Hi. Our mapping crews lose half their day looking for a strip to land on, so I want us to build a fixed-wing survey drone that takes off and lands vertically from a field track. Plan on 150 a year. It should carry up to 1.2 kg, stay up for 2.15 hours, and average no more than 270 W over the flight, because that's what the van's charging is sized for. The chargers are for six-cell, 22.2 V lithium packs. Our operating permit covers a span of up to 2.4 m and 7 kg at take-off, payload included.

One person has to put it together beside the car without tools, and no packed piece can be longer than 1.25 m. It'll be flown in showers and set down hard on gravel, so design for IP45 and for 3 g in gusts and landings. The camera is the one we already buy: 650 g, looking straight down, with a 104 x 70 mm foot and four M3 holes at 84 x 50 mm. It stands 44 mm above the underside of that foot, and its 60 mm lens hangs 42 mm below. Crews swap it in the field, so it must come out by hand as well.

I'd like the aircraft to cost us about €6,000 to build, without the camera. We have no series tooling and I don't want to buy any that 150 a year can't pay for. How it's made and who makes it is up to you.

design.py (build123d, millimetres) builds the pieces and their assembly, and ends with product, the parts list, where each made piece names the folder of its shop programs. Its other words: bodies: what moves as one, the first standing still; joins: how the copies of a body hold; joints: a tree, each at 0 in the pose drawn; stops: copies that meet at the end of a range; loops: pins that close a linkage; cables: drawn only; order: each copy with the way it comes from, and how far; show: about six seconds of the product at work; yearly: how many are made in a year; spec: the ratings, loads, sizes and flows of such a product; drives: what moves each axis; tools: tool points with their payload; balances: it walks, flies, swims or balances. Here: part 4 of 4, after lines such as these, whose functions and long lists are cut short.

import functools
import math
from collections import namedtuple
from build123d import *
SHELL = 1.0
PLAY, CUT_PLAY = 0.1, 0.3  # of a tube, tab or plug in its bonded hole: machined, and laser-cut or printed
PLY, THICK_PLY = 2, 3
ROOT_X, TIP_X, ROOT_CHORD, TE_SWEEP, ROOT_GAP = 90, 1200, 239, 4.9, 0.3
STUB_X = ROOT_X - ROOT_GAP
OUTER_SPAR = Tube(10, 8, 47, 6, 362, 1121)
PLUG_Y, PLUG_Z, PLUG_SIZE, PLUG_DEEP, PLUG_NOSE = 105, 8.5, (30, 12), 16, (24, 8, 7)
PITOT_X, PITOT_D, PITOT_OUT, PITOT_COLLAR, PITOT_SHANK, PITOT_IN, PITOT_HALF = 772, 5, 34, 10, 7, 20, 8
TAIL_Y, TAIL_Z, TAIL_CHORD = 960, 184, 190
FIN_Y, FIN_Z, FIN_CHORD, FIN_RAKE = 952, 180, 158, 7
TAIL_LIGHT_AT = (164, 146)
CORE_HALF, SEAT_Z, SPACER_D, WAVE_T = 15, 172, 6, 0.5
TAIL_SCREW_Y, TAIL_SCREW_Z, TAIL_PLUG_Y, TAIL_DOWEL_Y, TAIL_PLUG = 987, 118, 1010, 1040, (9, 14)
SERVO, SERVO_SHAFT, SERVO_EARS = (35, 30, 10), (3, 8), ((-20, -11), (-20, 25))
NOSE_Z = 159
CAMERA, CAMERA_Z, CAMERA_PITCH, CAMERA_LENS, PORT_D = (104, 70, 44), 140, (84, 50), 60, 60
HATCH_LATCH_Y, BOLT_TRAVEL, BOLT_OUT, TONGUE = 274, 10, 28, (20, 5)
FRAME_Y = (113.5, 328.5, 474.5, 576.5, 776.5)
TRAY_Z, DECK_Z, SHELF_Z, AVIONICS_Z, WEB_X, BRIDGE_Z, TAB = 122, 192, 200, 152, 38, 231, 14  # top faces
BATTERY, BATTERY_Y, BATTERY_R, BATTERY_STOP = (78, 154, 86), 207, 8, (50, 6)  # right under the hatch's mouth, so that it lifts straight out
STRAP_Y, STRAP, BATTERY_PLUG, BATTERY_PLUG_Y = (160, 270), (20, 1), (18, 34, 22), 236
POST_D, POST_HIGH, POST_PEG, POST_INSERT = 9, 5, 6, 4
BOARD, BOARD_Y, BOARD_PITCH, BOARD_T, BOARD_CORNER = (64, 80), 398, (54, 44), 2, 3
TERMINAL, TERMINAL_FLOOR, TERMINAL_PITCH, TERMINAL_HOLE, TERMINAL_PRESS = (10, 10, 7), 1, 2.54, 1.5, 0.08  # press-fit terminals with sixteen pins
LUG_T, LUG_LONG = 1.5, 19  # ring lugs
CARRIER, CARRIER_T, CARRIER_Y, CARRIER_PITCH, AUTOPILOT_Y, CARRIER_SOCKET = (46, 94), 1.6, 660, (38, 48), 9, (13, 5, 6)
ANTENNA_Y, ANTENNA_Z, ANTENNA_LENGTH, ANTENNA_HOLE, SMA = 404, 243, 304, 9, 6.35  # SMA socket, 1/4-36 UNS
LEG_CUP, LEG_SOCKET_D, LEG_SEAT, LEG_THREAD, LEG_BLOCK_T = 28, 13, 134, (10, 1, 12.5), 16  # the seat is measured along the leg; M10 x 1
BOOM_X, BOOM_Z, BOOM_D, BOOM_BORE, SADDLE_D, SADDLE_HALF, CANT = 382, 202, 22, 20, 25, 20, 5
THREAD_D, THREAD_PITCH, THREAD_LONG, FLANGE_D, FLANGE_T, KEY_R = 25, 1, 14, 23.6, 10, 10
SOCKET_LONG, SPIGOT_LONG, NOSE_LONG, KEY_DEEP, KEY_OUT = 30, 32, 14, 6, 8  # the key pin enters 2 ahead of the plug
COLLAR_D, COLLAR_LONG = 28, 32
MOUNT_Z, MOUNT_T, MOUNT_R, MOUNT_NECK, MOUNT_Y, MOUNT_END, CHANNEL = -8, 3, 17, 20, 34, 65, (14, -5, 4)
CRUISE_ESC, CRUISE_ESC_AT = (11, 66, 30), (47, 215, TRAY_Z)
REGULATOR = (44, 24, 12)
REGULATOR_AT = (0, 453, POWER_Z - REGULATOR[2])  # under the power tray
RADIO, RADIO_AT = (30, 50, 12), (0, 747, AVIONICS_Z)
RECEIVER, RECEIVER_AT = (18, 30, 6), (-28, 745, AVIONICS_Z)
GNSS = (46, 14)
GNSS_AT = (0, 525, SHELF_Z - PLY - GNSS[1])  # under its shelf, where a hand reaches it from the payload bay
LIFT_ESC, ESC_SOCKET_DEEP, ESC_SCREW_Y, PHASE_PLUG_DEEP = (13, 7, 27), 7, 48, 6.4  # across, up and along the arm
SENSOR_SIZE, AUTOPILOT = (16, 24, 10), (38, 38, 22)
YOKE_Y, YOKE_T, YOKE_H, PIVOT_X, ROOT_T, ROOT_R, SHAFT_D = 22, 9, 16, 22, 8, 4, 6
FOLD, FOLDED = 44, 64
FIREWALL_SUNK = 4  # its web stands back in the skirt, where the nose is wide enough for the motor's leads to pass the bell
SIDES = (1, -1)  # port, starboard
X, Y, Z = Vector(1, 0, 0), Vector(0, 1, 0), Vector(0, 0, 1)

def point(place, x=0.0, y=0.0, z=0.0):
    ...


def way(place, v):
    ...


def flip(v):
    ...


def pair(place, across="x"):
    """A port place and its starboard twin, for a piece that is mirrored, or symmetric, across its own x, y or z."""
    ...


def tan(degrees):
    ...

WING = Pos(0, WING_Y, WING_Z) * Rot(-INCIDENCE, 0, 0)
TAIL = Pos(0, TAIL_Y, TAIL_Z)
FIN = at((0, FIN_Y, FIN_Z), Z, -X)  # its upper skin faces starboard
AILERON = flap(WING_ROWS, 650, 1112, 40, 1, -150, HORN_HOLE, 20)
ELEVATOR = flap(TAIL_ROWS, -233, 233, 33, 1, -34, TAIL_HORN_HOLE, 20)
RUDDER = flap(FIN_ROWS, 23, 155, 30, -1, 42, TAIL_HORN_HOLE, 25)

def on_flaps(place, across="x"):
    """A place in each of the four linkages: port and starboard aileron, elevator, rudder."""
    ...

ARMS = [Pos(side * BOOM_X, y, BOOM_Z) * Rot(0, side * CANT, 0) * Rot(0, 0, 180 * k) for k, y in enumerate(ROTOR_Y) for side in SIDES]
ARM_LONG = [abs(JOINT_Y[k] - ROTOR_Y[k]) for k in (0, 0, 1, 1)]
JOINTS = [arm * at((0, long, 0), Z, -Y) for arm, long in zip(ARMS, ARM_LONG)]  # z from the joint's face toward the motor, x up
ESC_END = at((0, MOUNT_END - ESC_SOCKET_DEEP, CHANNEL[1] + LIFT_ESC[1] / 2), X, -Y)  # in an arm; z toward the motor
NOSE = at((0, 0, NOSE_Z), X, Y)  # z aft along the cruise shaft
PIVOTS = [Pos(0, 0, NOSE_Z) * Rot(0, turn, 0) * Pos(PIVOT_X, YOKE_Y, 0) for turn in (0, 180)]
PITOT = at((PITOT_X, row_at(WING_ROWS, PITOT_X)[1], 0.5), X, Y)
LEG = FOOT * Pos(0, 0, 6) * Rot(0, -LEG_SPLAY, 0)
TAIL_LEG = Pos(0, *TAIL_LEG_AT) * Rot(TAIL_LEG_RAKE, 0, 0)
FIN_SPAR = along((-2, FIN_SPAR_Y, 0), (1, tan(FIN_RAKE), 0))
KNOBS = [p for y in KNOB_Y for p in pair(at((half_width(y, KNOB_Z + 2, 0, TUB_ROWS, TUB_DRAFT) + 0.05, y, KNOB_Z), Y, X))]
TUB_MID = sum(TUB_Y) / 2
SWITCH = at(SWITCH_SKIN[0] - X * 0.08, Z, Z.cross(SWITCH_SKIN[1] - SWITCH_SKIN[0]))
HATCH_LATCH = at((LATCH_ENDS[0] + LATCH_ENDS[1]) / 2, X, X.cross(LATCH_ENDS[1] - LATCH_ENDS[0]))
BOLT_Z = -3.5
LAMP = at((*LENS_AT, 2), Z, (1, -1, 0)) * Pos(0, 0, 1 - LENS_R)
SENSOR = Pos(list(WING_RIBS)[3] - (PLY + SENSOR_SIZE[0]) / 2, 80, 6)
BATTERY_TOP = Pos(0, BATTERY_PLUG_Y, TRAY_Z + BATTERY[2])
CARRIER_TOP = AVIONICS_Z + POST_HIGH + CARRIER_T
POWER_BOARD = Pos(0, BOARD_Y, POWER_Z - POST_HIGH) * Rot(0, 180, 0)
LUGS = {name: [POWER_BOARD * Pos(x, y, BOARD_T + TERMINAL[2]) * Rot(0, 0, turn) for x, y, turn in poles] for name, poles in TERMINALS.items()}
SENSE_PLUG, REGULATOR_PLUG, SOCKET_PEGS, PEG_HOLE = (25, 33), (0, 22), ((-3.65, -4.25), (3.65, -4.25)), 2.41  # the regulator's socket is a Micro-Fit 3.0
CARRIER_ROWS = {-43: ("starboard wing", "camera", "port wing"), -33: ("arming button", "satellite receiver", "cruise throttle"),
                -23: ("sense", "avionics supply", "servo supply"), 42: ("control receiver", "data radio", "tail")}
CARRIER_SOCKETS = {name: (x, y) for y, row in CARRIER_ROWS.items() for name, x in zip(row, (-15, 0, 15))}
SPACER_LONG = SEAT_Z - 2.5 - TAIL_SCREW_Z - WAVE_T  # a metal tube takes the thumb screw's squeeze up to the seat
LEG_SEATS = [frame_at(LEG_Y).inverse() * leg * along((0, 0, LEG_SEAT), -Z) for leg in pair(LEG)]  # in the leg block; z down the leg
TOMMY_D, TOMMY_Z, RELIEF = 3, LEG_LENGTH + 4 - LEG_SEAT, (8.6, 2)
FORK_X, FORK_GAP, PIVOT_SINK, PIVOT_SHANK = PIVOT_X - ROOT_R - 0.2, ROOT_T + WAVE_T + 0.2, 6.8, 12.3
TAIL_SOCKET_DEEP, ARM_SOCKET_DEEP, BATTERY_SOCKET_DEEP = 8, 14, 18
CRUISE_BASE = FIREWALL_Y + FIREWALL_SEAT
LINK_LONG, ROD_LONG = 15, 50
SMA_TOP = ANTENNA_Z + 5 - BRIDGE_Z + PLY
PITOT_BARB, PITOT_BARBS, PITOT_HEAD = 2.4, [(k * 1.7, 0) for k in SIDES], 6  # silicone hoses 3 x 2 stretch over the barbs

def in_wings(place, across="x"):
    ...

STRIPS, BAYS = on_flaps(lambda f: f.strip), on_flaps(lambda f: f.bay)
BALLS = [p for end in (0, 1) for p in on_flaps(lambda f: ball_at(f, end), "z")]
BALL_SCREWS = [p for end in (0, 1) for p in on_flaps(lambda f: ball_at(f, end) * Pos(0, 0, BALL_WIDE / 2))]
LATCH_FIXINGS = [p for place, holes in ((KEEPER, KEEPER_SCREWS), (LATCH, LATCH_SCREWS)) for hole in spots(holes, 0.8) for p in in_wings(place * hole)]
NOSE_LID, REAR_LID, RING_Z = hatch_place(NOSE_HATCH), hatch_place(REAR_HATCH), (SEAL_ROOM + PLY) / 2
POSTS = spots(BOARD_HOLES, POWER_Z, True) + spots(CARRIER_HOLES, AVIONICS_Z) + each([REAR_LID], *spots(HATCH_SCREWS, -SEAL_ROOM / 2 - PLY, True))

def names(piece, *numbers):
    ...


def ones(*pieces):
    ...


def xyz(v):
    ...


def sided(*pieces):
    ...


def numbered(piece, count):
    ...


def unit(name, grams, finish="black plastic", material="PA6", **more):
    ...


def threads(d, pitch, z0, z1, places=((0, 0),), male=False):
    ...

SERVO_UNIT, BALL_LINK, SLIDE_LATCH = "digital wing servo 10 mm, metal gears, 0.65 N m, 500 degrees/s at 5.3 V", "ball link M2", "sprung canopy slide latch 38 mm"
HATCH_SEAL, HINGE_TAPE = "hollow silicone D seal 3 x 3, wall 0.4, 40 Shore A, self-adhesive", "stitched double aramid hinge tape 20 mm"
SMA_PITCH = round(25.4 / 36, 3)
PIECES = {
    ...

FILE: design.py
    "Battery socket": unit("panel socket, 8 mm contacts, 200 A", 12, "yellow plastic"),
    "Power terminal": unit("press-fit power terminal M4, 180 A", 5, "brass", "brass C360", threads=threads(4, 0.7, TERMINAL[2], TERMINAL_FLOOR)),
    "Main lug": unit("crimped ring lug, 8 AWG, M4", 3, "copper", "copper"),
    "Branch lug": unit("crimped ring lug, 12 AWG, M4", 1.5, "copper", "copper"),
    "Wing plug": unit("mixed-layout plug, 2 x 80 A and 10 signal pins of 5 A", 7),
    "Wing socket": unit("mixed-layout socket, 2 x 80 A and 10 signal pins of 5 A", 7),
    "Arm plug": unit("round plug, 2 x 40 A and 2 signal pins", 3),
    "Arm socket": unit("round socket, 2 x 40 A and 2 signal pins", 3),
    "Controller socket": unit("flat socket, 2 x 40 A and 2 signal pins", 1.5),
    "Phase plug": unit("3-pole plug, right-angled, 40 A", 1.5),
    "Tail plug": unit("6-way plug 8 A", 1.5),
    "Tail socket": unit("6-way socket 8 A", 1.5),
    "Regulator": unit("twin voltage regulator, 6S to 5.3 V 10 A and 5.3 V 5 A, each current-limited", 30),
    "Autopilot": unit("autopilot with inertial sensors and barometer on its carrier board, 5 V 3 W", 70),
    "Satellite receiver": unit("satellite receiver with compass, 5 V 0.5 W", 30),
    "Data radio": unit("telemetry radio 900 MHz, 5 V 3 W", 30, "aluminium", "aluminium 6061-T6"),
    "Control receiver": unit("radio control receiver, 5 V 0.5 W", 5),
    "Airspeed sensor": unit("digital airspeed sensor, 5 V 0.1 W", 4),
    "Pitot tube": unit("pitot-static tube 5 mm", 4, "aluminium", "aluminium 6061-T6"),
    "Camera": unit("mapping camera 61 MP with 35 mm lens, 5 V 8 W", 650, "black paint", "aluminium 6061-T6"),
    "Camera window": unit("coated optical window 56 x 1.5", 9, "clear", "glass"),
    "Antenna": unit("whip antenna 900 MHz, SMA plug", 36, threads=threads(SMA, SMA_PITCH, 0, 6)),
    "Antenna socket": unit("SMA bulkhead socket, right-angled, long thread", 6, "brass", "brass C360", threads=threads(SMA, SMA_PITCH, SMA_TOP, 0, male=True)),
    "Antenna nut": unit("SMA panel nut 1/4-36", 0.4, "brass", "brass C360", threads=threads(SMA, SMA_PITCH, 0, 1.6)),
    "Red lamp": {"bought": "LED 5", "finish": "red plastic"},
    "Green lamp": {"bought": "LED 5", "finish": "green plastic"},
    "Tail light": unit("white LED position light, 5 V 0.5 W", 2, "white plastic", "PC"),
    "Arming button": unit("sealed push button with lamp, M7 bush", 3, threads=threads(7, 0.75, 3, -SHELL, male=True)),
    "Button nut": unit("panel nut M7x0.75", 0.5, "stainless steel 304", "stainless steel 304", threads=threads(7, 0.75, 0, 1.8)),

    "Draw latch": unit("over-centre draw latch 40 mm", 5, "stainless steel 304", "stainless steel 304"),
    "Keeper": unit("keeper for a draw latch", 1, "stainless steel 304", "stainless steel 304"),
    "Hatch latch": unit(SLIDE_LATCH, 2.5),
    "Hatch bolt": unit(SLIDE_LATCH, 2, "blackened steel", "stainless steel 304"),
    "Collar stop": unit("ball spring plunger 5 x 6, smooth", 0.7, "stainless steel 304", "stainless steel 304"),
    "Tail leg tip": unit("rubber ferrule 12 mm", 2, "black rubber", "rubber"),
    "Antenna grommet": unit("EPDM grommet, 6 bore, for a 9 hole in 1 sheet", 0.3, "black rubber", "rubber EPDM"),
    "Payload knob": unit("knurled thumb screw M4x10", 2.5, "aluminium", "aluminium 7075-T6", threads=threads(4, 0.7, 0, -10, male=True)),
    "Tray screw": unit("knurled thumb screw M3x10, head 9 x 25", 4, "aluminium", "aluminium 7075-T6", threads=threads(3, 0.5, 0, -10, male=True)),
    "Tray washer": unit("wave spring washer 3.2 x 8 x 0.5", 0.17, "stainless steel 304", "stainless spring steel 301"),
    "Tail screw": unit("knurled thumb screw M4x60 with nylon locking patch", 8, "stainless steel 304", "stainless steel 304", threads=threads(4, 0.7, -40, -60, male=True)),
    "Tail spacer": unit(f"aluminium tube 6 x 4.4 x {SPACER_LONG:g}", 1.8, "aluminium", "aluminium 6061-T6"),
    "Hatch screw": unit("nylon pan head screw M3x25", 0.3, "white plastic", threads=threads(3, 0.5, 0, -25, male=True)),
    "Pivot screw": unit("countersunk blade bolt M3x16, class 12.9, plain shank 12", 0.9, "blackened steel", "alloy steel 42CrMo4", threads=threads(3, 0.5, -PIVOT_SHANK, -YOKE_H, male=True)),
    "Blade washer": unit("light wave spring washer 3.2 x 7 x 0.2, 70 N/mm", 0.05, "stainless steel 304", "stainless spring steel 301", flexible=True),
    "Nose seal": unit(HATCH_SEAL, 2.5, "black rubber", "silicone"),
    "Rear seal": unit(HATCH_SEAL, 2, "black rubber", "silicone"),
    **{name: {"bought": size} for name, size in {
        "Latch screw": "TAPPING 2.2x6.5", "Cover screw": "TAPPING 2.2x6.5", "Servo screw": "ISO7045 M2x5", "Ball screw": "ISO4762 M2x6", "Pushrod": f"ROD M2x{ROD_LONG}",
        "Tray nut": "ISO4032 M3", "Board screw": "ISO7380 M3x6", "Terminal screw": "ISO7380 M4x6", "Post insert": "INSERT M3x4",
        "Lock nut": "ISO4032 M2", "Motor screw": "ISO7380 M3x8", "Prop screw": "ISO7380 M3x16", "Spinner screw": "ISO7380 M3x25",
        "Controller screw": "ISO10642 M3x8", "Set screw": "ISO4026 M3x5", "Key pin": "ISO2338 2x14", "Clocking pin": "ISO2338 2x6", "Tail pin": "ISO2338 4x16",
        "Insert": "INSERT M4x8", "Tail washer": "DIN137 M4"}.items()},
}
PIECES["Boom socket"]["threads"] = threads(THREAD_D, THREAD_PITCH, 0, -THREAD_LONG, male=True)
PIECES["Collar"]["threads"] = threads(THREAD_D, THREAD_PITCH, -THREAD_LONG, -2)
PIECES["Leg socket"]["threads"] = threads(*LEG_THREAD[:2], LEG_THREAD[2], RELIEF[1], male=True)
PIECES["Leg block"]["threads"] = [{"male": False, "d": LEG_THREAD[0], "pitch": LEG_THREAD[1], "from": xyz(seat.position), "to": xyz(point(seat, 0, 0, -LEG_THREAD[2]))} for seat in LEG_SEATS]

# ---------------------------------------------------------------- Bodies and joints
ROTOR_NAMES = ("front port rotor", "front starboard rotor", "rear port rotor", "rear starboard rotor")
PROPELLERS = ("Clockwise propeller-1", "Anticlockwise propeller-1", "Anticlockwise propeller-2", "Clockwise propeller-2")
ARM_TUBES = names("Front arm", 1, 2) + names("Rear arm", 1, 2)
FLAP_NAMES = ("port aileron", "starboard aileron", "elevator", "rudder")
FLAP_COPIES = ones(*sided("aileron"), "Elevator", "Rudder")
FLAP_HORNS, SPIGOTS = names("Horn", 1, 2) + names("Tail horn", 1, 2), ones(*numbered("Arm spigot", 4))
FLAP_TAPES = names("Aileron hinge", 1, 2) + ones("Elevator hinge", "Rudder hinge")
FLAP_FRAMES = ones(*sided("servo frame"), "Elevator servo frame", "Rudder servo frame")
FLAP_WEBS = names("Aileron web", 1, 2) + ones("Elevator web", "Rudder web")
HINGE_SKINS = ones(*sided("upper skin"), "Tailplane upper skin", "Fin port skin")
COVER_SKINS = ones(*sided("lower skin"), "Tailplane lower skin", "Fin starboard skin")
THROWS = [f.throw for f in (AILERON, AILERON, ELEVATOR, RUDDER)]
HINGES, SHAFTS = on_flaps(lambda f: f.hinge), on_flaps(lambda f: f.shaft)


def hinge(name, on, place, axis, **more):
    return {"name": name, "type": "hinge", "on": on, "moves": name, "at": xyz(place.position), "axis": [round(c, 6) for c in way(place, axis)], **more}


BODIES = {"frame": ones("Port fuselage"), "cruise propeller": ones("Cruise rotor", "Yoke", "Set screw", "Spinner", "Spinner screw") + names("Pivot screw", 1, 2) + names("Blade washer", 1, 2),
          "hatch bolt": ones("Hatch bolt")}
MOTIONS = [hinge("cruise propeller", "frame", NOSE, Z),
           {"name": "hatch bolt", "type": "slide", "on": "frame", "moves": "hatch bolt", "at": xyz(point(HATCH_LATCH, 0, 0, BOLT_Z)), "axis": [round(c, 6) for c in way(HATCH_LATCH, -Y)],
            "range": [0, BOLT_TRAVEL], "holds_by": ones("Hatch latch", "Hatch bolt")}]
DRIVES = [{"joint": "cruise propeller", "by": ones("Cruise stator", "Cruise rotor"), "rated": 0.7, "peak": 1.1, "speed": 48000}]
STOPS = [{"joint": "hatch bolt", "at": end, "between": ones("Hatch bolt", "Hatch latch")} for end in (0, BOLT_TRAVEL)]
LOOPS = []
for n, (blade, pivot, shell) in enumerate(zip(("port blade", "starboard blade"), PIVOTS, ones(*sided("fuselage"))), 1):
    BODIES[blade] = names("Cruise blade", n)
    MOTIONS.append(hinge(blade, "cruise propeller", pivot, Z, range=[-FOLD, FOLDED - FOLD], holds_by=[f"Blade washer-{n}", f"Cruise blade-{n}"]))
    STOPS += [{"joint": blade, "at": end, "between": [f"Cruise blade-{n}", other]} for end, other in ((-FOLD, "Yoke-1"), (FOLDED - FOLD, shell))]
for n, (rotor, arm, prop) in enumerate(zip(ROTOR_NAMES, ARMS, PROPELLERS), 1):
    BODIES[rotor] = [f"Lift rotor-{n}", prop, f"Prop washer-{n}", *names("Prop screw", 2 * n - 1, 2 * n)]
    MOTIONS.append(hinge(rotor, "frame", arm, Z))
    DRIVES.append({"joint": rotor, "by": [f"Lift stator-{n}", f"Lift rotor-{n}"], "rated": 0.45, "peak": 0.75, "speed": 39000})
for n, name in enumerate(FLAP_NAMES, 1):
    k = n - 1
    BODIES[name] = [FLAP_COPIES[k], FLAP_HORNS[k], f"Ball-{n + 4}", f"Ball screw-{n + 4}"]
    BODIES[f"{name} servo"] = [f"Servo output-{n}", f"Ball-{n}", f"Ball screw-{n}"]
    BODIES[f"{name} rod"] = [f"Pushrod-{n}", *names("Ball link", n, n + 4), *names("Lock nut", n, n + 4)]
    MOTIONS += [hinge(name, "frame", HINGES[k], X, range=[-THROWS[k], THROWS[k]], flexes=FLAP_TAPES[k]),
                hinge(f"{name} servo", "frame", SHAFTS[k], X), hinge(f"{name} rod", f"{name} servo", BALLS[k], Z)]
    LOOPS.append({"between": [f"{name} rod", name], "at": xyz(BALLS[k + 4].position), "axis": [round(c, 6) for c in way(BALLS[k + 4], Z)]})
    # Torque and speed at the surface, after the horn's lever.
    DRIVES.append({"joint": name, "by": [f"Servo case-{n}", f"Servo output-{n}"], "rated": 0.4, "peak": 0.7, "speed": 340})


# ---------------------------------------------------------------- Joins
def bond(pieces, others, how="glue"):
    pieces, others = ([v] if isinstance(v, str) else v for v in (pieces, others))
    return [[a, b, how] for a in pieces for b in others]


SHELLS, FRAMES = ones(*sided("fuselage")), ones(*numbered("Frame", 5))
NOSE_ARCHES, NOSE_WALLS = ones("Nose arch", "Latch arch"), ones("Nose hatch wall", "Latch wall")
REAR_ARCHES, REAR_WALLS = ones(*numbered("Rear arch", 2)), ones(*numbered("Rear hatch wall", 2))
TAIL_SKINS, FIN_SKINS = ones("Tailplane upper skin", "Tailplane lower skin"), ones("Fin port skin", "Fin starboard skin")
TAIL_RIB_COPIES, FIN_RIB_COPIES = names("Tail rib 1", 1, 2) + names("Tail rib 2", 1, 2), ones(*numbered("Fin rib", 3))
POST_TRAYS = ones(*["Power tray"] * 4, *["Avionics tray"] * 4, *["Rear ledge"] * 2)
HATCH_POSTS, LUG_COPIES = ones(*numbered("Hatch post", 2)), names("Main lug", 1, 2) + names("Branch lug", *range(1, 7))
# "glue" is epoxy paste, which also fills the ends of ribs, wets out the hinges and pots each plug while it is mated; under electronics and seals it is adhesive tape
# "press" is heat-setting for the inserts and the contacts' grip for the plugs, and "tie" is the straps' hook and loop
# Screws in metal threads (motors, controllers, propellers, pivots, yoke, spinner, servos, balls, boards, terminals) and the leg sockets take threadlocker, which isn't listed
JOINS = [
    *bond(*SHELLS), *bond(FRAMES + ones("Battery tray", "Deck", "Avionics tray", "Nose ledge", "Rear ledge", "Leg block", "Tail seat", "Firewall", "Inlet grille", "Outlet grille") + NOSE_ARCHES + REAR_ARCHES, SHELLS),
    *bond("Battery tray-1", FRAMES[:2] + ones("Leg block", "Cruise controller") + names("Battery stop", 1, 2)), *bond(["Deck-1", *names("Wing web", 1, 2)], FRAMES[1:3]),
    *bond("Receiver shelf-1", FRAMES[2:4] + ones("Satellite receiver")), *bond("Avionics tray-1", FRAMES[3:] + ones("Data radio", "Control receiver")),
    *bond(names("Wing web", 1, 2), ones("Deck", "Power tray", "Antenna bridge", "Joiner", "Rear joiner")), *bond("Deck-1", names("Payload lug", 1, 2, 3, 4)), *bond("Power tray-1", "Regulator-1"),
    *(join for n, tray in enumerate(POST_TRAYS, 1) for join in bond(f"Board post-{n}", tray) + bond(f"Board post-{n}", f"Post insert-{n}", "press")),
    *bond("Nose hatch-1", ones("Hatch tongue", "Nose hatch frame", "Hatch latch")), *bond("Nose ledge-1", ["Nose seal-1", *NOSE_ARCHES]),
    *bond(NOSE_WALLS, ones("Nose hatch", "Nose hatch frame")), *bond("Latch wall-1", "Hatch latch-1"), *bond(REAR_WALLS, ones("Rear hatch", "Rear hatch frame")),
    *bond("Rear hatch-1", ["Rear hatch frame-1", *HATCH_POSTS]), *bond("Rear hatch frame-1", HATCH_POSTS), *bond("Rear ledge-1", ["Rear seal-1", *REAR_ARCHES]),
    *bond(ones("Tub front wall", "Tub rear wall"), ones("Payload tub", "Camera tray")), *bond("Window bezel-1", ones("Payload tub", "Camera window")),
    *bond("Camera tray-1", names("Tray nut", 1, 2, 3, 4)), *bond("Nose grille-1", "Firewall-1"),
    *bond(names("Battery strap", 1, 2), ones("Battery", "Battery tray"), "tie"), *bond("Battery-1", "Battery socket-1"), *bond("Battery plug-1", "Battery socket-1", "press"),
    *bond("Distribution board-1", names("Power terminal", *range(1, 9)), "press"),
    *bond("Tail seat-1", ones("Tail leg socket", "Tail socket", "Tail spacer")), *bond("Tail leg-1", ones("Tail leg socket", "Tail leg tip")),
    *bond(*TAIL_SKINS), *bond(TAIL_SKINS, TAIL_RIB_COPIES + ones("Tail core", "Elevator web")), *bond("Tail spar-1", TAIL_RIB_COPIES + ones("Tail core")),
    *bond("Tail core-1", ones("Fin spar", "Tail plug", "Tail pin")), *bond("Tail core-1", "Insert-5", "press"),
    *bond(*FIN_SKINS), *bond(FIN_SKINS, FIN_RIB_COPIES + ones("Rudder web", "Tail light", "Tailplane upper skin")), *bond("Fin spar-1", FIN_RIB_COPIES[:2]),
    *bond("Pitot block-1", ones("Port upper skin", "Port lower skin", "Pitot socket")), *bond("Pitot socket-1", "Pitot tube-1"), *bond("Airspeed sensor-1", "Wing rib 4-1"),
]
for n, (side, lamp) in enumerate((("Port", "Red lamp-1"), ("Starboard", "Green lamp-1")), 1):
    upper, lower, root, saddle, lens, shell = (f"{side} {piece}-1" for piece in ("upper skin", "lower skin", "root skin", "saddle", "lens", "fuselage"))
    ribs = [f"{piece}-{n}" for piece in ("Root rib", *numbered("Wing rib", 6))]
    JOINS += [*bond(upper, [lower, root, saddle, lens, f"{side} latch block-1", f"Aileron web-{n}", *ribs]), *bond(lower, [saddle, lens, f"Aileron web-{n}", *ribs[2:]]),
              *bond(root, [saddle, *ribs[:2]]), *bond(f"Spar-{n}", [saddle, *ribs[:3]]), *bond(f"Outer spar-{n}", [saddle, *ribs[2:]]), *bond(f"Rear sleeve-{n}", ribs[:2]),
              *bond([f"Wing plug-{n}", f"Root gasket-{n}"], ribs[0]), *bond(lamp, lens), *bond(f"Boom-{n}", [saddle, *names("Boom socket", n, n + 2)]),
              *bond(f"Stub rib-{n}", [shell, f"Wing socket-{n}", *ones("Joiner", "Rear joiner")]), *bond(f"{side} keeper block-1", shell),
              *bond(f"Nose strip 1-{n}", ribs[1]), *bond(f"Nose strip 2-{n}", ribs[2:4]), *bond(f"Nose strip 3-{n}", ribs[4:6]), *bond(f"Boom liner-{n}", f"Boom-{n}"),
              *bond(f"Leg-{n}", [f"Leg socket-{n}", f"Foot-{n}"]), *bond(f"Sole-{n}", f"Foot-{n}")]
for n in (1, 2, 3, 4):
    k = n - 1
    JOINS += [*bond(f"Boom socket-{n}", [f"Arm socket-{n}", f"Clocking pin-{n}"]), *bond(f"Boom socket-{n}", f"Key pin-{n}", "press"), *bond(SPIGOTS[k], f"Arm plug-{n}"),
              *bond(SPIGOTS[k], f"Collar stop-{n}", "press"), *bond(ARM_TUBES[k], [SPIGOTS[k], *(f"{piece}-{n}" for piece in ("Motor mount", "Pod top", "Pod bottom"))]),
              *bond(f"Pod top-{n}", f"Pod bottom-{n}"), *bond(f"Motor mount-{n}", [f"Controller socket-{n}", f"Clocking pin-{n + 4}"]),
              *bond(f"Lift controller-{n}", f"Phase plug-{n}", "press"), *bond(f"Payload lug-{n}", f"Insert-{n}", "press"),
              *bond(FLAP_COPIES[k], [FLAP_HORNS[k], FLAP_TAPES[k]]), *bond(FLAP_TAPES[k], [HINGE_SKINS[k], FLAP_WEBS[k]]), *bond(FLAP_FRAMES[k], COVER_SKINS[k])]


# ---------------------------------------------------------------- Order of assembly
def put(what, direction=None, travel=60, **more):
    step = {"put": [what] if isinstance(what, str) else list(what), **more}
    return step if direction is None else {**step, "from": [round(c, 6) for c in direction], "travel": travel}


def group(name, direction, travel, *inside, **more):
    """Built aside, then put in."""
    return [{"group": name, "steps": list(inside)}, put(f"@{name}", direction, travel, **more)]


def driven(piece, numbers, places, travel=20):
    """Screws, each along its own axis."""
    return [put(f"{piece}-{n}", way(places[n - 1], Z), travel) for n in numbers]


def post_steps(*numbers):
    out = way(POSTS[numbers[0] - 1], Z)
    return [put(names("Board post", *numbers), out, 10), put(names("Post insert", *numbers), out, 10)]


def linkage_steps(n):
    k = n - 1
    up, into, side = way(STRIPS[k], Z), way(BAYS[k], Z), way(BALL_SCREWS[k], Z)
    rod = way(BALLS[k], Y)
    return [*group(FLAP_NAMES[k], way(STRIPS[k], Y), 60, put(FLAP_COPIES[k]), put(FLAP_HORNS[k], -up, 15), put(FLAP_TAPES[k], -way(STRIPS[k], Y), 15)),
            *group(f"servo {n}", -into, 30, put(f"Servo cover-{n}"), put([f"Servo case-{n}", f"Servo output-{n}"], into, 30), put(names("Servo screw", n, n + 4), -into, 12)),
            put(names("Cover screw", *range(n, 17, 4)), -into, 12),
            *group(f"rod {n}", side, 8, put(f"Pushrod-{n}"), put(f"Lock nut-{n}", -rod, 12), put(f"Lock nut-{n + 4}", rod, 12),
                   put([f"Ball link-{n}", f"Ball-{n}"], -rod, 12), put([f"Ball link-{n + 4}", f"Ball-{n + 4}"], rod, 12)),
            put(names("Ball screw", n, n + 4), side, 8)]


def wing_steps(n):
    """The wing is closed in the tools that formed its skins, which set its twist."""
    side, out, up, aft = ("Port", "Starboard")[n - 1], X * SIDES[n - 1], way(WING, Z), way(WING, Y)
    sensor = [put("Airspeed sensor-1", up, 30), *group("pitot", -aft, 40, put("Pitot block-1"), put("Pitot socket-1", -aft, 30), put("Pitot tube-1", aft, 60))] if n == 1 else []
    return [put(f"Spar-{n}"), put(f"{side} saddle-1", out, 220), put(f"Boom-{n}", -Y, 240), put(f"Outer spar-{n}", out, 60),
            put(f"Wing rib 1-{n}", -out, 120), put(f"Root rib-{n}", -out, 10), put(f"Rear sleeve-{n}", -out, 130), put(f"Wing plug-{n}", -out, 30),
            *(put(f"Wing rib {k}-{n}", out, 580) for k in (2, 3, 4, 5, 6)), put([f"Nose strip {k}-{n}" for k in (1, 2, 3)], -aft, 20), put(f"Aileron web-{n}", aft, 40), *sensor,
            *(step for j in (n, n + 2) for step in group(f"boom end {j}", way(JOINTS[j - 1], Z), 30, put(f"Boom socket-{j}"), put(f"Key pin-{j}", way(JOINTS[j - 1], Z), 10),
                                                         put(f"Arm socket-{j}", -way(JOINTS[j - 1], Z), 30))),
            put(names("Clocking pin", n, n + 2), -Z, 10), put(f"Boom liner-{n}", up, 25),
            put(f"{side} root skin-1", -up, 40), *group(f"lower skin {n}", -up, 40, put(f"{side} lower skin-1"), put(FLAP_FRAMES[n - 1], up, 20)),
            *group(f"lens {n}", up, 30, put(f"{side} lens-1"), put(("Red lamp-1", "Green lamp-1")[n - 1], -way(in_wings(LAMP)[n - 1], Z), 25)),
            *group(f"upper skin {n}", up, 40, put(f"{side} upper skin-1"), put(f"{side} latch block-1", -up, 20)),
            put(f"Root gasket-{n}", -out, 10), *linkage_steps(n)]


def arm_steps(n):
    k = n - 1
    out, up = way(JOINTS[k], Z), way(ARMS[k], Z)
    return [put(ARM_TUBES[k]), put(f"Collar-{n}", -out, 30), *group(f"spigot {n}", -out, 50, put(SPIGOTS[k]), put(f"Arm plug-{n}", -out, 20)),
            put(f"Collar stop-{n}", up, 10, aside={f"Collar-{n}": xyz(out * (COLLAR_LONG + 4))}),
            *group(f"mount {n}", out, 40, put(f"Motor mount-{n}"), put(f"Controller socket-{n}", up, 20)), put(f"Clocking pin-{n + 4}", -up, 10), put(f"Pod bottom-{n}", -up, 25), put(f"Pod top-{n}", up, 35),
            # Controller and motor go in through the finished pod's mouth. The motor's leads make a loop round its base, long enough to plug them in while it is held beside the pod.
            put(f"Lift controller-{n}", path=[xyz(out * 44), xyz(up * 40)]), put(f"Controller screw-{n}", -up, 15), put(f"Phase plug-{n}", path=[xyz(out * 15), xyz(up * 40)]),
            put([f"Lift stator-{n}", f"Lift rotor-{n}"], up, 40), put(names("Motor screw", *range(4 * n - 3, 4 * n + 1)), -up, 15),
            put(PROPELLERS[k], up, 15), put(f"Prop washer-{n}", up, 10), put(names("Prop screw", 2 * n - 1, 2 * n), up, 20)]


FIN_UP = way(FIN * FIN_SPAR, Z)
TAIL_STEPS = [
    put("Tail core-1"), put(ones("Tail plug", "Tail pin") + ["Insert-5"], -Z, 20), put("Tail spar-1", X, 260),
    *(put(f"Tail rib {k}-{n}", X * SIDES[n - 1], 140) for k in (1, 2) for n in (1, 2)), put("Elevator web-1", Y, 40),
    *group("tailplane underside", -Z, 30, put("Tailplane lower skin-1"), put("Elevator servo frame-1", Z, 20)), put("Tailplane upper skin-1", Z, 30),
    put("Fin spar-1", FIN_UP, 30), put("Fin rib 1-1", FIN_UP, 140), put("Fin rib 2-1", FIN_UP, 40), put("Rudder web-1", Y, 30), put("Fin rib 3-1", Z, 20), put("Fin port skin-1", X, 30),
    *group("fin side", -X, 30, put("Fin starboard skin-1"), put("Rudder servo frame-1", X, 20)), put("Tail light-1", Z, 15), *linkage_steps(3), *linkage_steps(4)]
NOSE_UP, REAR_UP, LEG_DOWN = way(NOSE_LID, Z), way(REAR_LID, Z), -way(TAIL_LEG, Z)
ORDER = [
    put("Deck-1"), *(step for n in (1, 2, 3, 4) for step in group(f"lug {n}", -Z, 10, put(f"Payload lug-{n}"), put(f"Insert-{n}", way(KNOBS[n - 1], Z), 12))),
    *group("wing box", Z, 20, put("Power tray-1"), *post_steps(1, 2, 3, 4), put("Wing web-1", X, 10), put("Wing web-2", -X, 10)),
    *group("antenna mount", Z, 25, put("Antenna bridge-1"), put("Antenna socket-1", -Z, 25), put("Antenna nut-1", Z, 25), put("Antenna grommet-1", Z, 15)),
    put("Frame 2-1", -Y, 10), put("Frame 3-1", Y, 10),
    *group("battery bay", -Y, 10, put("Battery tray-1"), put("Frame 1-1", -Y, 10), put("Leg block-1", -Z, 10), put(names("Battery stop", 1, 2), Z, 10)),
    put("Receiver shelf-1", Y, 10), put("Frame 4-1", Y, 10),
    *group("avionics", Y, 10, put("Avionics tray-1"), *post_steps(5, 6, 7, 8)), put("Frame 5-1", Y, 10), put("Port fuselage-1", X, 100),
    *group("firewall", -X, 50, put("Firewall-1"), put("Nose grille-1", -Y, 10)), put(ones("Inlet grille", "Outlet grille"), -X, 50),
    *group("nose sill", -X, 90, put("Nose ledge-1"), put(NOSE_ARCHES, NOSE_UP, 10)),
    *group("rear sill", -X, 70, put("Rear ledge-1"), put(REAR_ARCHES, REAR_UP, 10), *post_steps(9, 10)),
    *group("tail seat", -X, 40, put("Tail seat-1"), put("Tail socket-1", Z, 15), put("Tail spacer-1", -Z, 60)),
    *group("starboard shell", -X, 100, put("Starboard fuselage-1"), put("Arming button-1", -way(SWITCH, Z), 15), put("Button nut-1", way(SWITCH, Z), 10)),
    put("Nose seal-1", NOSE_UP, 60), put("Rear seal-1", REAR_UP, 40),
    # Motor, controller, boards and radios go in through the hatches and the payload bay; with their plugs pulled and their lugs unscrewed they come out the same way.
    put(ones("Cruise stator", "Cruise rotor"), path=[[0, 20 + FIREWALL_SUNK, 0], [0, 0, -8.5], [0, 85, 0], [0, 0, 100]]), put(names("Motor screw", 17, 18, 19, 20), -Y, 15),
    put("Cruise controller-1", path=[[0, 0, 4], [-CRUISE_ESC_AT[0], 0, 0], [0, 0, 130]]),
    *group("power board", -Z, 120, put("Distribution board-1"), put(names("Power terminal", *range(1, 9)), -Z, 10)), put(names("Board screw", 1, 2, 3, 4), -Z, 15),
    put("Regulator-1", -Z, 120), put(LUG_COPIES, -Z, 120), put(names("Terminal screw", *range(1, 9)), -Z, 15),
    put("Satellite receiver-1", path=[[0, 0, -30], [0, -110, 0], [0, 0, -90]]),
    put("Control receiver-1", path=[[0, 0, POST_HIGH + 1], [-RECEIVER_AT[0], 0, 0], [0, -85, 0], [0, 0, 80]]), put("Data radio-1", path=[[0, 0, POST_HIGH + 1], [0, -87, 0], [0, 0, 80]]),
    put("Autopilot-1", Z, 80), put(names("Board screw", 5, 6, 7, 8), Z, 10),
    *(step for n, side in enumerate(("Port", "Starboard"), 1) for out in [X * SIDES[n - 1]] for step in (
        put(f"{side} keeper block-1", path=[xyz(way(WING, -Z) * 4), xyz(out * 25)]), *group(f"stub {n}", out, 25, put(f"Stub rib-{n}"), put(f"Wing socket-{n}", out, 20)),
        put(f"Keeper-{n}", Z, 10), *driven("Latch screw", (n, n + 2), LATCH_FIXINGS),
        put(f"Leg socket-{n}", -way(pair(LEG)[n - 1], Z), 25), *group(f"leg {n}", -way(pair(LEG)[n - 1], Z), 35, put(f"Leg-{n}"), put(f"Foot-{n}", -way(pair(LEG)[n - 1], Z), 15), put(f"Sole-{n}", -Z, 5)))),
    put(ones("Joiner", "Rear joiner"), X, 300),
    *group("tail leg", LEG_DOWN, 35, put("Tail leg-1"), put("Tail leg socket-1", -LEG_DOWN, 25), put("Tail leg tip-1", LEG_DOWN, 12)),
    *group("propeller yoke", -Y, 20, put("Yoke-1"), *(put(f"{piece}-{n}", X * SIDES[n - 1], 15) for piece in ("Blade washer", "Cruise blade") for n in (1, 2)), put(names("Pivot screw", 1, 2), Z, 20)),
    put("Set screw-1", Z, 10), put("Spinner-1", -Y, 35), put("Spinner screw-1", -Y, 30),
    *group("rear hatch", REAR_UP, 30, put("Rear hatch frame-1"), put(REAR_WALLS + HATCH_POSTS, REAR_UP, 10), put("Rear hatch-1", REAR_UP, 30)), put(names("Hatch screw", 1, 2), REAR_UP, 30),
    *(step for n in (1, 2) for step in (*group(f"wing {n}", X * SIDES[n - 1], 130, *wing_steps(n)), put(f"Draw latch-{n}", Z, 10), *driven("Latch screw", (n + 4, n + 6), LATCH_FIXINGS))),
    *(step for n in (1, 2, 3, 4) for step in group(f"arm {n}", way(JOINTS[n - 1], Z), 30, *arm_steps(n))),
    *group("tail", Z, 30, *TAIL_STEPS), *group("tail screw", -Z, 70, put("Tail screw-1"), put("Tail washer-1", Z, 65)), put("Antenna-1", Z, 10),
    *group("payload", -Z, 100, put("Camera tray-1"), put(names("Tray nut", 1, 2, 3, 4), -Z, 10), put("Camera-1", Z, 50),
           put(names("Tray washer", 1, 2, 3, 4), Z, 20), put(names("Tray screw", 1, 2, 3, 4), Z, 20),
           put("Tub front wall-1", -Y, 10), put("Tub rear wall-1", Y, 10), *group("tub", -Z, 100, put("Payload tub-1"), put("Window bezel-1", -Z, 10), put("Camera window-1", Z, 10))),
    *driven("Payload knob", (1, 2, 3, 4), KNOBS),
    *group("battery", Z, 140, put("Battery-1"), put("Battery socket-1", Z, 25)), put(names("Battery strap", 1, 2), in_place="threaded"), put("Battery plug-1", Z, 40),
    # The hatch is bonded to its frame and latch where they lie, so that all three fit the fuselage.
    put("Nose hatch frame-1", NOSE_UP, 60), put("Latch wall-1", NOSE_UP, 40), put(ones("Hatch latch", "Hatch bolt"), path=[xyz(way(HATCH_LATCH, -Y) * BOLT_TRAVEL), [0, 0, 30]]),
    *group("nose hatch", None, None, put("Nose hatch-1"), put("Hatch tongue-1", -NOSE_UP, 40), put("Nose hatch wall-1", -NOSE_UP, 40),
           turn={"at": xyz(point(NOSE_LID, 0, -11, 34)), "axis": [1, 0, 0], "angle": 10}, path=[xyz(way(NOSE_LID, (0, 4, 1))), xyz(NOSE_UP * 60)]),
]


# ---------------------------------------------------------------- Cables
def lead(d, colour, first, last, *points):
    """A cable through the points, which leaves and arrives in the two directions."""
    points = [Vector(p) for p in points]
    ways = [Vector(first), *((b - a).normalized() + (c - b).normalized() for a, b, c in zip(points, points[1:], points[2:])), Vector(last)]
    return {"d": d, "finish": f"{colour} rubber", "through": [["frame", xyz(p), xyz(v.normalized())] for p, v in zip(points, ways)]}


def lead_in(place, d, colour, first, last, *points):
    return lead(d, colour, way(place, first), way(place, last), *(point(place, *p) for p in points))


def laid(d, colour, *corners):
    """A cable that runs straight from corner to corner, and rounds each at a radius of 3.2 diameters."""
    corners, radius = [Vector(p) for p in corners], 3.2 * d
    ways = [(b - a).normalized() for a, b in zip(corners, corners[1:])]
    through = [(corners[0], ways[0])]
    for p, u, v in zip(corners[1:], ways, ways[1:]):
        reach = radius * tan(u.get_angle(v) / 2)
        through += [(p - u * reach, u), (p + (v - u).normalized() * (math.hypot(radius, reach) - radius), (u + v).normalized()), (p + v * reach, v)]
    return {"d": d, "finish": f"{colour} rubber", "through": [["frame", xyz(p), xyz(v)] for p, v in [*through, (corners[-1], ways[-1])]]}


def strands(cable, across, *colours):
    """The same way, for wires that lie side by side."""
    return [{"d": 1.1, "finish": f"{colour} rubber", "through": [[body, xyz(Vector(p) + across * 1.1 * (k - (len(colours) - 1) / 2)), v] for body, p, v in cable["through"]]}
            for k, colour in enumerate(colours)]


def servo_lead(place, first, last, *points):
    return strands(lead_in(place, 0, "", first, last, *points), way(place, Z), "brown", "red", "orange")


def lamp_lead(place, first, last, *points):
    return strands(lead_in(place, 0, "", first, last, *points), way(place, Z), "black", "red")


def to_starboard(cable):
    return {**cable, "through": [[body, xyz(flip(Vector(p))), xyz(flip(Vector(v)))] for body, p, v in cable["through"]]}


def socket_way(name, dx=0.0, over=0.0):
    """The corner over one of the carrier's sockets, and the socket's mouth; each row's leads pass over those of the row before."""
    x, y = CARRIER_SOCKETS[name]
    top = CARRIER_TOP + CARRIER_SOCKET[2]
    return (x + dx, CARRIER_Y + y, top + (over or 12.5 + 5 * (list(CARRIER_ROWS).index(y) % 3))), (x + dx, CARRIER_Y + y, top)


def to_carrier(d, colour, name, *corners, beside=0.0, dx=0.0):
    """From the corners on to a front socket; from the third frame the way leads beside the satellite receiver's shelf, at that x."""
    (x, _, z), _ = end = socket_way(name, dx)
    aside = [(beside, 504, 206), (beside, 544, z + 2)] if beside else []
    return laid(d, colour, *corners, *aside, (x, FRAME_Y[3] - 5, z), *end)


def power_leads(pole):
    """The plus (0) or minus (1) leads in the fuselage."""
    colour, k = ("red", "black")[pole], SIDES[pole]
    battery, cruise, wing = (point(LUGS[name][pole], LUG_LONG, 0, LUG_T / 2) for name in ("battery", "cruise", "port"))
    plug, socket = point(BATTERY_TOP, -BATTERY_PLUG[0] / 2, -8 * k, BATTERY_PLUG[2] / 2), point(WING, STUB_X - PLUG_DEEP, PLUG_Y - 7 - 3 * k, PLUG_Z)
    beside, low, (esc_x, esc_y, _), esc_z = -BATTERY[0] / 2 - 8, 173 - 4 * k, CRUISE_ESC_AT, 141 - 5 * k
    small, (_, y, z), out = point(POWER_BOARD, REGULATOR_PLUG[0] - 1.5 * k, REGULATOR_PLUG[1], BOARD_T + 2.5), REGULATOR_AT, REGULATOR_AT[1] + REGULATOR[1] / 2
    to_wing = laid(4, colour, wing, (48, wing.Y, wing.Z), (62, socket.Y, socket.Z), socket)
    # The battery's leads hang beside it, clear of its way up, with slack to pull the plug and lay it aside.
    return [laid(6.5, colour, plug, (beside, plug.Y, plug.Z), (beside, plug.Y, low), (beside, 292, low), (battery.X, 313, battery.Z), battery),
            laid(4, colour, cruise, (cruise.X, 316, cruise.Z), (esc_x, 292, esc_z), (esc_x, esc_y + CRUISE_ESC[1] / 2, esc_z)), to_wing, to_starboard(to_wing),
            laid(1.8, colour, small, (small.X, 434, small.Z), (small.X, 440, z - 8), (small.X, y, z - 8), (small.X, y, z)),
            to_carrier(3, colour, "servo supply", (14 + 1.6 * k, out, 206), (14 + 1.6 * k, 484, 206), beside=29.5 + 1.6 * k, dx=2.5 * k),
            to_carrier(1.8, colour, "avionics supply", (-14 + k, out, 206), (-14 + k, 484, 206), beside=-28 + k, dx=2.5 * k)]


def wing_loom(k, name):
    _, y, z = socket = point(WING, STUB_X - PLUG_DEEP, PLUG_Y + 6, PLUG_Z)
    corners = [socket, (63, y, z), (46, 436, 200), (30, 446, 200), (27.5, 459, 207.5), (27.5, 484, 207.5)]
    return to_carrier(3.5, "grey", name, *((k * u, v, w) for u, v, w in corners), beside=k * 35.5)


def phase_lead(k):
    """One of the cruise motor's three, taped to the shell clear of the bell."""
    x, y, _ = CRUISE_ESC_AT
    bell = [point(Pos(0, 0, NOSE_Z) * Rot(0, turn + fan * k, 0), r, aft) for turn, fan, r, aft in (
        (45, 13, 17, CRUISE_BASE + 1.8), (36, 9, 24.8, CRUISE_BASE + 1.8), (28, 7.3, 33, 62), (22, 6, 37.5, 84))]
    return laid(3.4, "black", *bell, (34, FRAME_Y[0], 146 - 4 * k), (42.5, 134, 146 - 4 * k), (x, 165, 140 - 5 * k), (x, y - CRUISE_ESC[1] / 2, 140 - 5 * k))


def boom_leads(k):
    """From the port wing's plug to the front (0) or rear (1) arm's socket: plus, minus, signal."""
    aft, (_, y, z) = 2 * k - 1, point(WING, 0, PLUG_Y, PLUG_Z)
    end = point(JOINTS[2 * k], 0, 0, -NOSE_LONG - PLAY - ARM_SOCKET_DEEP).Y
    return [laid(d, colour, (ROOT_X + PLUG_DEEP, y + aft * off, z), (BOOM_X + dx, y + aft * off, z), (BOOM_X + dx, y + aft * (off + 14), BOOM_Z), (BOOM_X + dx, end, BOOM_Z))
            for d, colour, off, dx in ((3, "red", 9.5, -3.2), (3, "black", 6.3, 0), (1.6, "white", 3.6, 2.8))]


def arm_leads(arm, long):
    """The supply to the controller's socket, and the motor's three leads in their loop on the pod's floor, clear of the bell."""
    supply = [lead_in(arm, d, colour, -Y, -Y, (x, long, z), (x, MOUNT_END, z - 2)) for d, colour, x, z in ((3, "red", -3, -0.5), (3, "black", 3, -0.5), (1.6, "white", 0, 1.5))]
    x, y, z = point(ESC_END, LIFT_ESC[0] / 2, 0, LIFT_ESC[2] + PHASE_PLUG_DEEP - 1.4)
    loops = [[(x, y, z + 2.3 * k), *(point(Rot(0, 0, turn), radius, 0, level) for turn, radius, level in (
        (35, out, high), (0, r + 2, low), (-45, r, low), (-90, r, low), (-135, r, low), (-180, 19.2, low)))]
        for k, out, high, r, low in ((-1, 25, -7.5, 19.4, -8), (0, 25.2, -5, 19.4, -5.6), (1, 27.5, -3, 21.6, -6.8))]
    return supply + [lead_in(arm, 2.4, "black", X, Y, *loop) for loop in loops]


def servo_entry(f, x, y):
    return tuple(point(f.bay, x, y))


WING_LEADS = [*boom_leads(0), *boom_leads(1),
              *servo_lead(WING, X, way(AILERON.bay, X), (ROOT_X + PLUG_DEEP, PLUG_Y + 1.3, 11.5), (BOOM_X, PLUG_Y + 1, 11.5), (560, 93, 7), (647, 92, 6), servo_entry(AILERON, -SERVO_SHAFT[0] - SERVO[0], 6)),
              *lamp_lead(WING, X, way(LAMP, Z), (ROOT_X + PLUG_DEEP, PLUG_Y - 1.3, 11.5), (BOOM_X, PLUG_Y - 2, 11.5), (560, 88, 8), (647, 87, 8), (700, 92, 10.5), (745, 100, 9), (800, 106, 5.6), (960, 92, 5.3),
                      (1090, 84, 5), (1119, 76, 4.9), (1124, 60, 4.5), tuple(point(LAMP, 0, 0, -12)), tuple(point(LAMP, 0, 0, -4)))]
SENSE = point(POWER_BOARD, *SENSE_PLUG, BOARD_T + 4)

CABLES = [
    *power_leads(0), *power_leads(1), *(phase_lead(k) for k in (-1, 0, 1)), *WING_LEADS, *map(to_starboard, WING_LEADS), wing_loom(1, "port wing"), wing_loom(-1, "starboard wing"),
    *(cable for arm, long in zip(ARMS, ARM_LONG) for cable in arm_leads(arm, long)),
    lead_in(WING, 1.6, "grey", X, X, (ROOT_X + PLUG_DEEP, PLUG_Y, 5.5), (BOOM_X, PLUG_Y, 8), (560, 98, 6.5), (647, 98, 6), (690, 98, 9.5), (740, 94, 9.5), tuple(point(SENSOR, -SENSOR_SIZE[0] / 2, 6))),
    *({**lead_in(WING, 3, "clear", Y, Y, (PITOT_X + PITOT_BARBS[0][0] * k, PITOT.position.Y + PITOT_IN + 7, PITOT.position.Z), (PITOT_X + 4 + 2 * k, OUTER_SPAR.y, -1.4),
                 tuple(point(SENSOR, -3 + 2.5 * k, -SENSOR_SIZE[1] / 2, -2))), "finish": "clear"} for k in SIDES),
    to_carrier(2, "grey", "sense", SENSE, (SENSE.X, SENSE.Y, 191), (-24, 447, 191), (-24, 460, 205.5), (-24, 484, 205.5), beside=-31.5),
    to_carrier(1.6, "white", "cruise throttle", (50, CRUISE_ESC_AT[1] + CRUISE_ESC[1] / 2, 150), (50, 296, 150), (50, 320, 179), (50, 336, 179), (44, 346, 188), (44, 458, 188), (44, 468, 179), (40, 540, 172)),
    to_carrier(2.4, "black", "satellite receiver", (0, GNSS_AT[1] + GNSS[0] / 2, GNSS_AT[2] + 5), (0, 556, GNSS_AT[2] + 5)),
    to_carrier(2, "black", "arming button", point(SWITCH, 0, 0, -16), point(SWITCH, 0, 0, -36)),
    # With a loop, so that the tub can be lowered to unplug the camera.
    to_carrier(3, "black", "camera", (0, TUB_MID + CAMERA[1] / 2, CAMERA_Z + 28), (0, 486, CAMERA_Z + 28), (-26, 502, 118), (22, 544, 118)),
    laid(2, "black", *socket_way("data radio", over=8)[::-1], (0, RADIO_AT[1] - 14, AVIONICS_Z + RADIO[2] + 8), (0, RADIO_AT[1] - 14, AVIONICS_Z + RADIO[2])),
    laid(1.6, "black", *socket_way("control receiver", over=7)[::-1], (RECEIVER_AT[0], RECEIVER_AT[1] - 10, AVIONICS_Z + 16), (RECEIVER_AT[0], RECEIVER_AT[1] - 10, AVIONICS_Z + RECEIVER[2])),
    laid(2.5, "brown", (0, ANTENNA_Y + 11, BRIDGE_Z - PLY - 6), (0, 460, BRIDGE_Z - PLY - 6), (0, 482, 219), (41, 520, 209), (40, FRAME_Y[3], 182), (28, 690, 172), (28, 735, 159), (RADIO[0] / 2, 735, 159)),
    laid(3.8, "grey", *socket_way("tail", over=13)[::-1], (19, 730, 176), (18, 760, 167), (17, 790, 167), (9, 880, 150), (8, TAIL_SCREW_Y + 6, 147), (0, TAIL_PLUG_Y, 147), (0, TAIL_PLUG_Y, SEAT_Z - TAIL_SOCKET_DEEP)),
    *servo_lead(TAIL, (-1, 0, 0.3), Y, (-2, TAIL_PLUG_Y - TAIL_Y + 4, 0), (-14, 56, 1.5), (-38, 68, 0), servo_entry(ELEVATOR, -10, -SERVO_SHAFT[1])),
    *servo_lead(FIN, X, Y, (TAIL_Z - FIN_Z, TAIL_PLUG_Y - FIN_Y + 1.2, 0), (18, 58.5, 0), (44, 51, 0), (60, 56, 0), servo_entry(RUDDER, -10, -SERVO_SHAFT[1])),
    *lamp_lead(FIN, X, Y, (TAIL_Z - FIN_Z, TAIL_PLUG_Y - FIN_Y - 1.2, 0), (18, 56, 0), (48, 46, 0), (94, 55, 0), (108, 84, 0), (140, 112, 0), (155, 128.8, 0), (162, 131, 0), (TAIL_LIGHT_AT[0] + 2.5, TAIL_LIGHT_AT[1], 0)),
]

product = {
    "name": "Lift-plus-cruise survey aircraft",
    "yearly": 150,
    "pieces": PIECES,
    "bodies": BODIES,
    "joins": JOINS,
    "joints": MOTIONS,
    "stops": STOPS,
    "loops": LOOPS,
    "drives": DRIVES,
    "tools": [{"on": "Camera tray-1", "at": [0, TUB_MID, CAMERA_Z], "payload_kg": 1.2}],
    "balances": True,
    # Battery rail, 18 to 25.2 V, 37 A in hover and 180 A for seconds in a transition (lift 4 x 31.5, cruise 48, regulator 5): battery with its 200 A fuse, 200 A anti-spark plug,
    #   8 AWG, screw terminals, distribution board with its shunts. From there 12 AWG pairs feed each wing's 80 A plug (63 A peak) and the cruise controller (rated 60 A, set to 48);
    #   16 AWG pairs run on through the booms and 40 A plugs to the four lift controllers (rated 40 A, drawing 31.5 at peak torque); three phase leads join each controller to its
    #   sensorless motor. The branches have no fuses, as one that blew in hover would drop the aircraft; the leads are silicone, and lined where they enter the carbon.
    # A 7 A fuse on the board feeds the twin regulator, so that a stalled servo can't pull down the autopilot:
    #   Servo rail, 5.3 V, 10 A (four servos of 2 A at stall, lights): a 16 AWG pair to the carrier's power socket, and on by 20 AWG pairs in the looms to each wing (aileron servo,
    #     tip lamp through a 20 mA output) and to the tail's 8 A plug (elevator and rudder servos, light).
    #   Avionics rail, 5.3 V, 5 A (3 A drawn): a 20 AWG pair to the carrier's second power socket, for the autopilot, the camera, both receivers, the data radio (coaxial lead to
    #     the antenna) and, through the port loom, the airspeed sensor.
    # Signals, each lead with its own socket on the carrier: the looms (servos, lift throttles, airspeed), cruise throttle, arming button, and the board's current and voltage sense.
    "cables": CABLES,
    "order": ORDER,
    "show": [{"move": {"port aileron": 20, "starboard aileron": -20, "elevator": 20, "rudder": 25}, "seconds": 0.8},
             {"move": {"port aileron": -20, "starboard aileron": 20, "elevator": -20, "rudder": -25}, "seconds": 1},
             {"move": {"port aileron": 0, "starboard aileron": 0, "elevator": 0, "rudder": 0}, "seconds": 0.6},
             {"move": dict(zip(ROTOR_NAMES, (-1440, 1440, 1440, -1440))), "seconds": 2, "steady": True},
             {"move": {"cruise propeller": -1440, **dict(zip(ROTOR_NAMES, (-2520, 2520, 2520, -2520)))}, "seconds": 1.6, "steady": True}],
    "spec": {"size": [2400, 1150, None], "grams": 6450, "volts": 22.2, "watts": 270, "run_hours": 2.15, "ip": 45,
             "loads": [*({"on": f"Foot-{n}", "newtons": 192, "way": [0, 0, 1]} for n in (1, 2)), {"on": "Tail rib 1-1", "newtons": 15, "way": [0, 0, 1]},
                       *({"on": f"Motor mount-{n}", "newtons": 37, "way": xyz(way(arm, Z)), "at": xyz(point(arm, 0, 0, MOUNT_Z))} for n, arm in enumerate(ARMS, 1)),
                       {"on": "Firewall-1", "newtons": 35, "way": [0, -1, 0]}, {"on": "Camera tray-1", "newtons": 36, "way": [0, 0, -1]}, {"on": "Battery tray-1", "newtons": 62, "way": [0, 0, -1]}]},
}
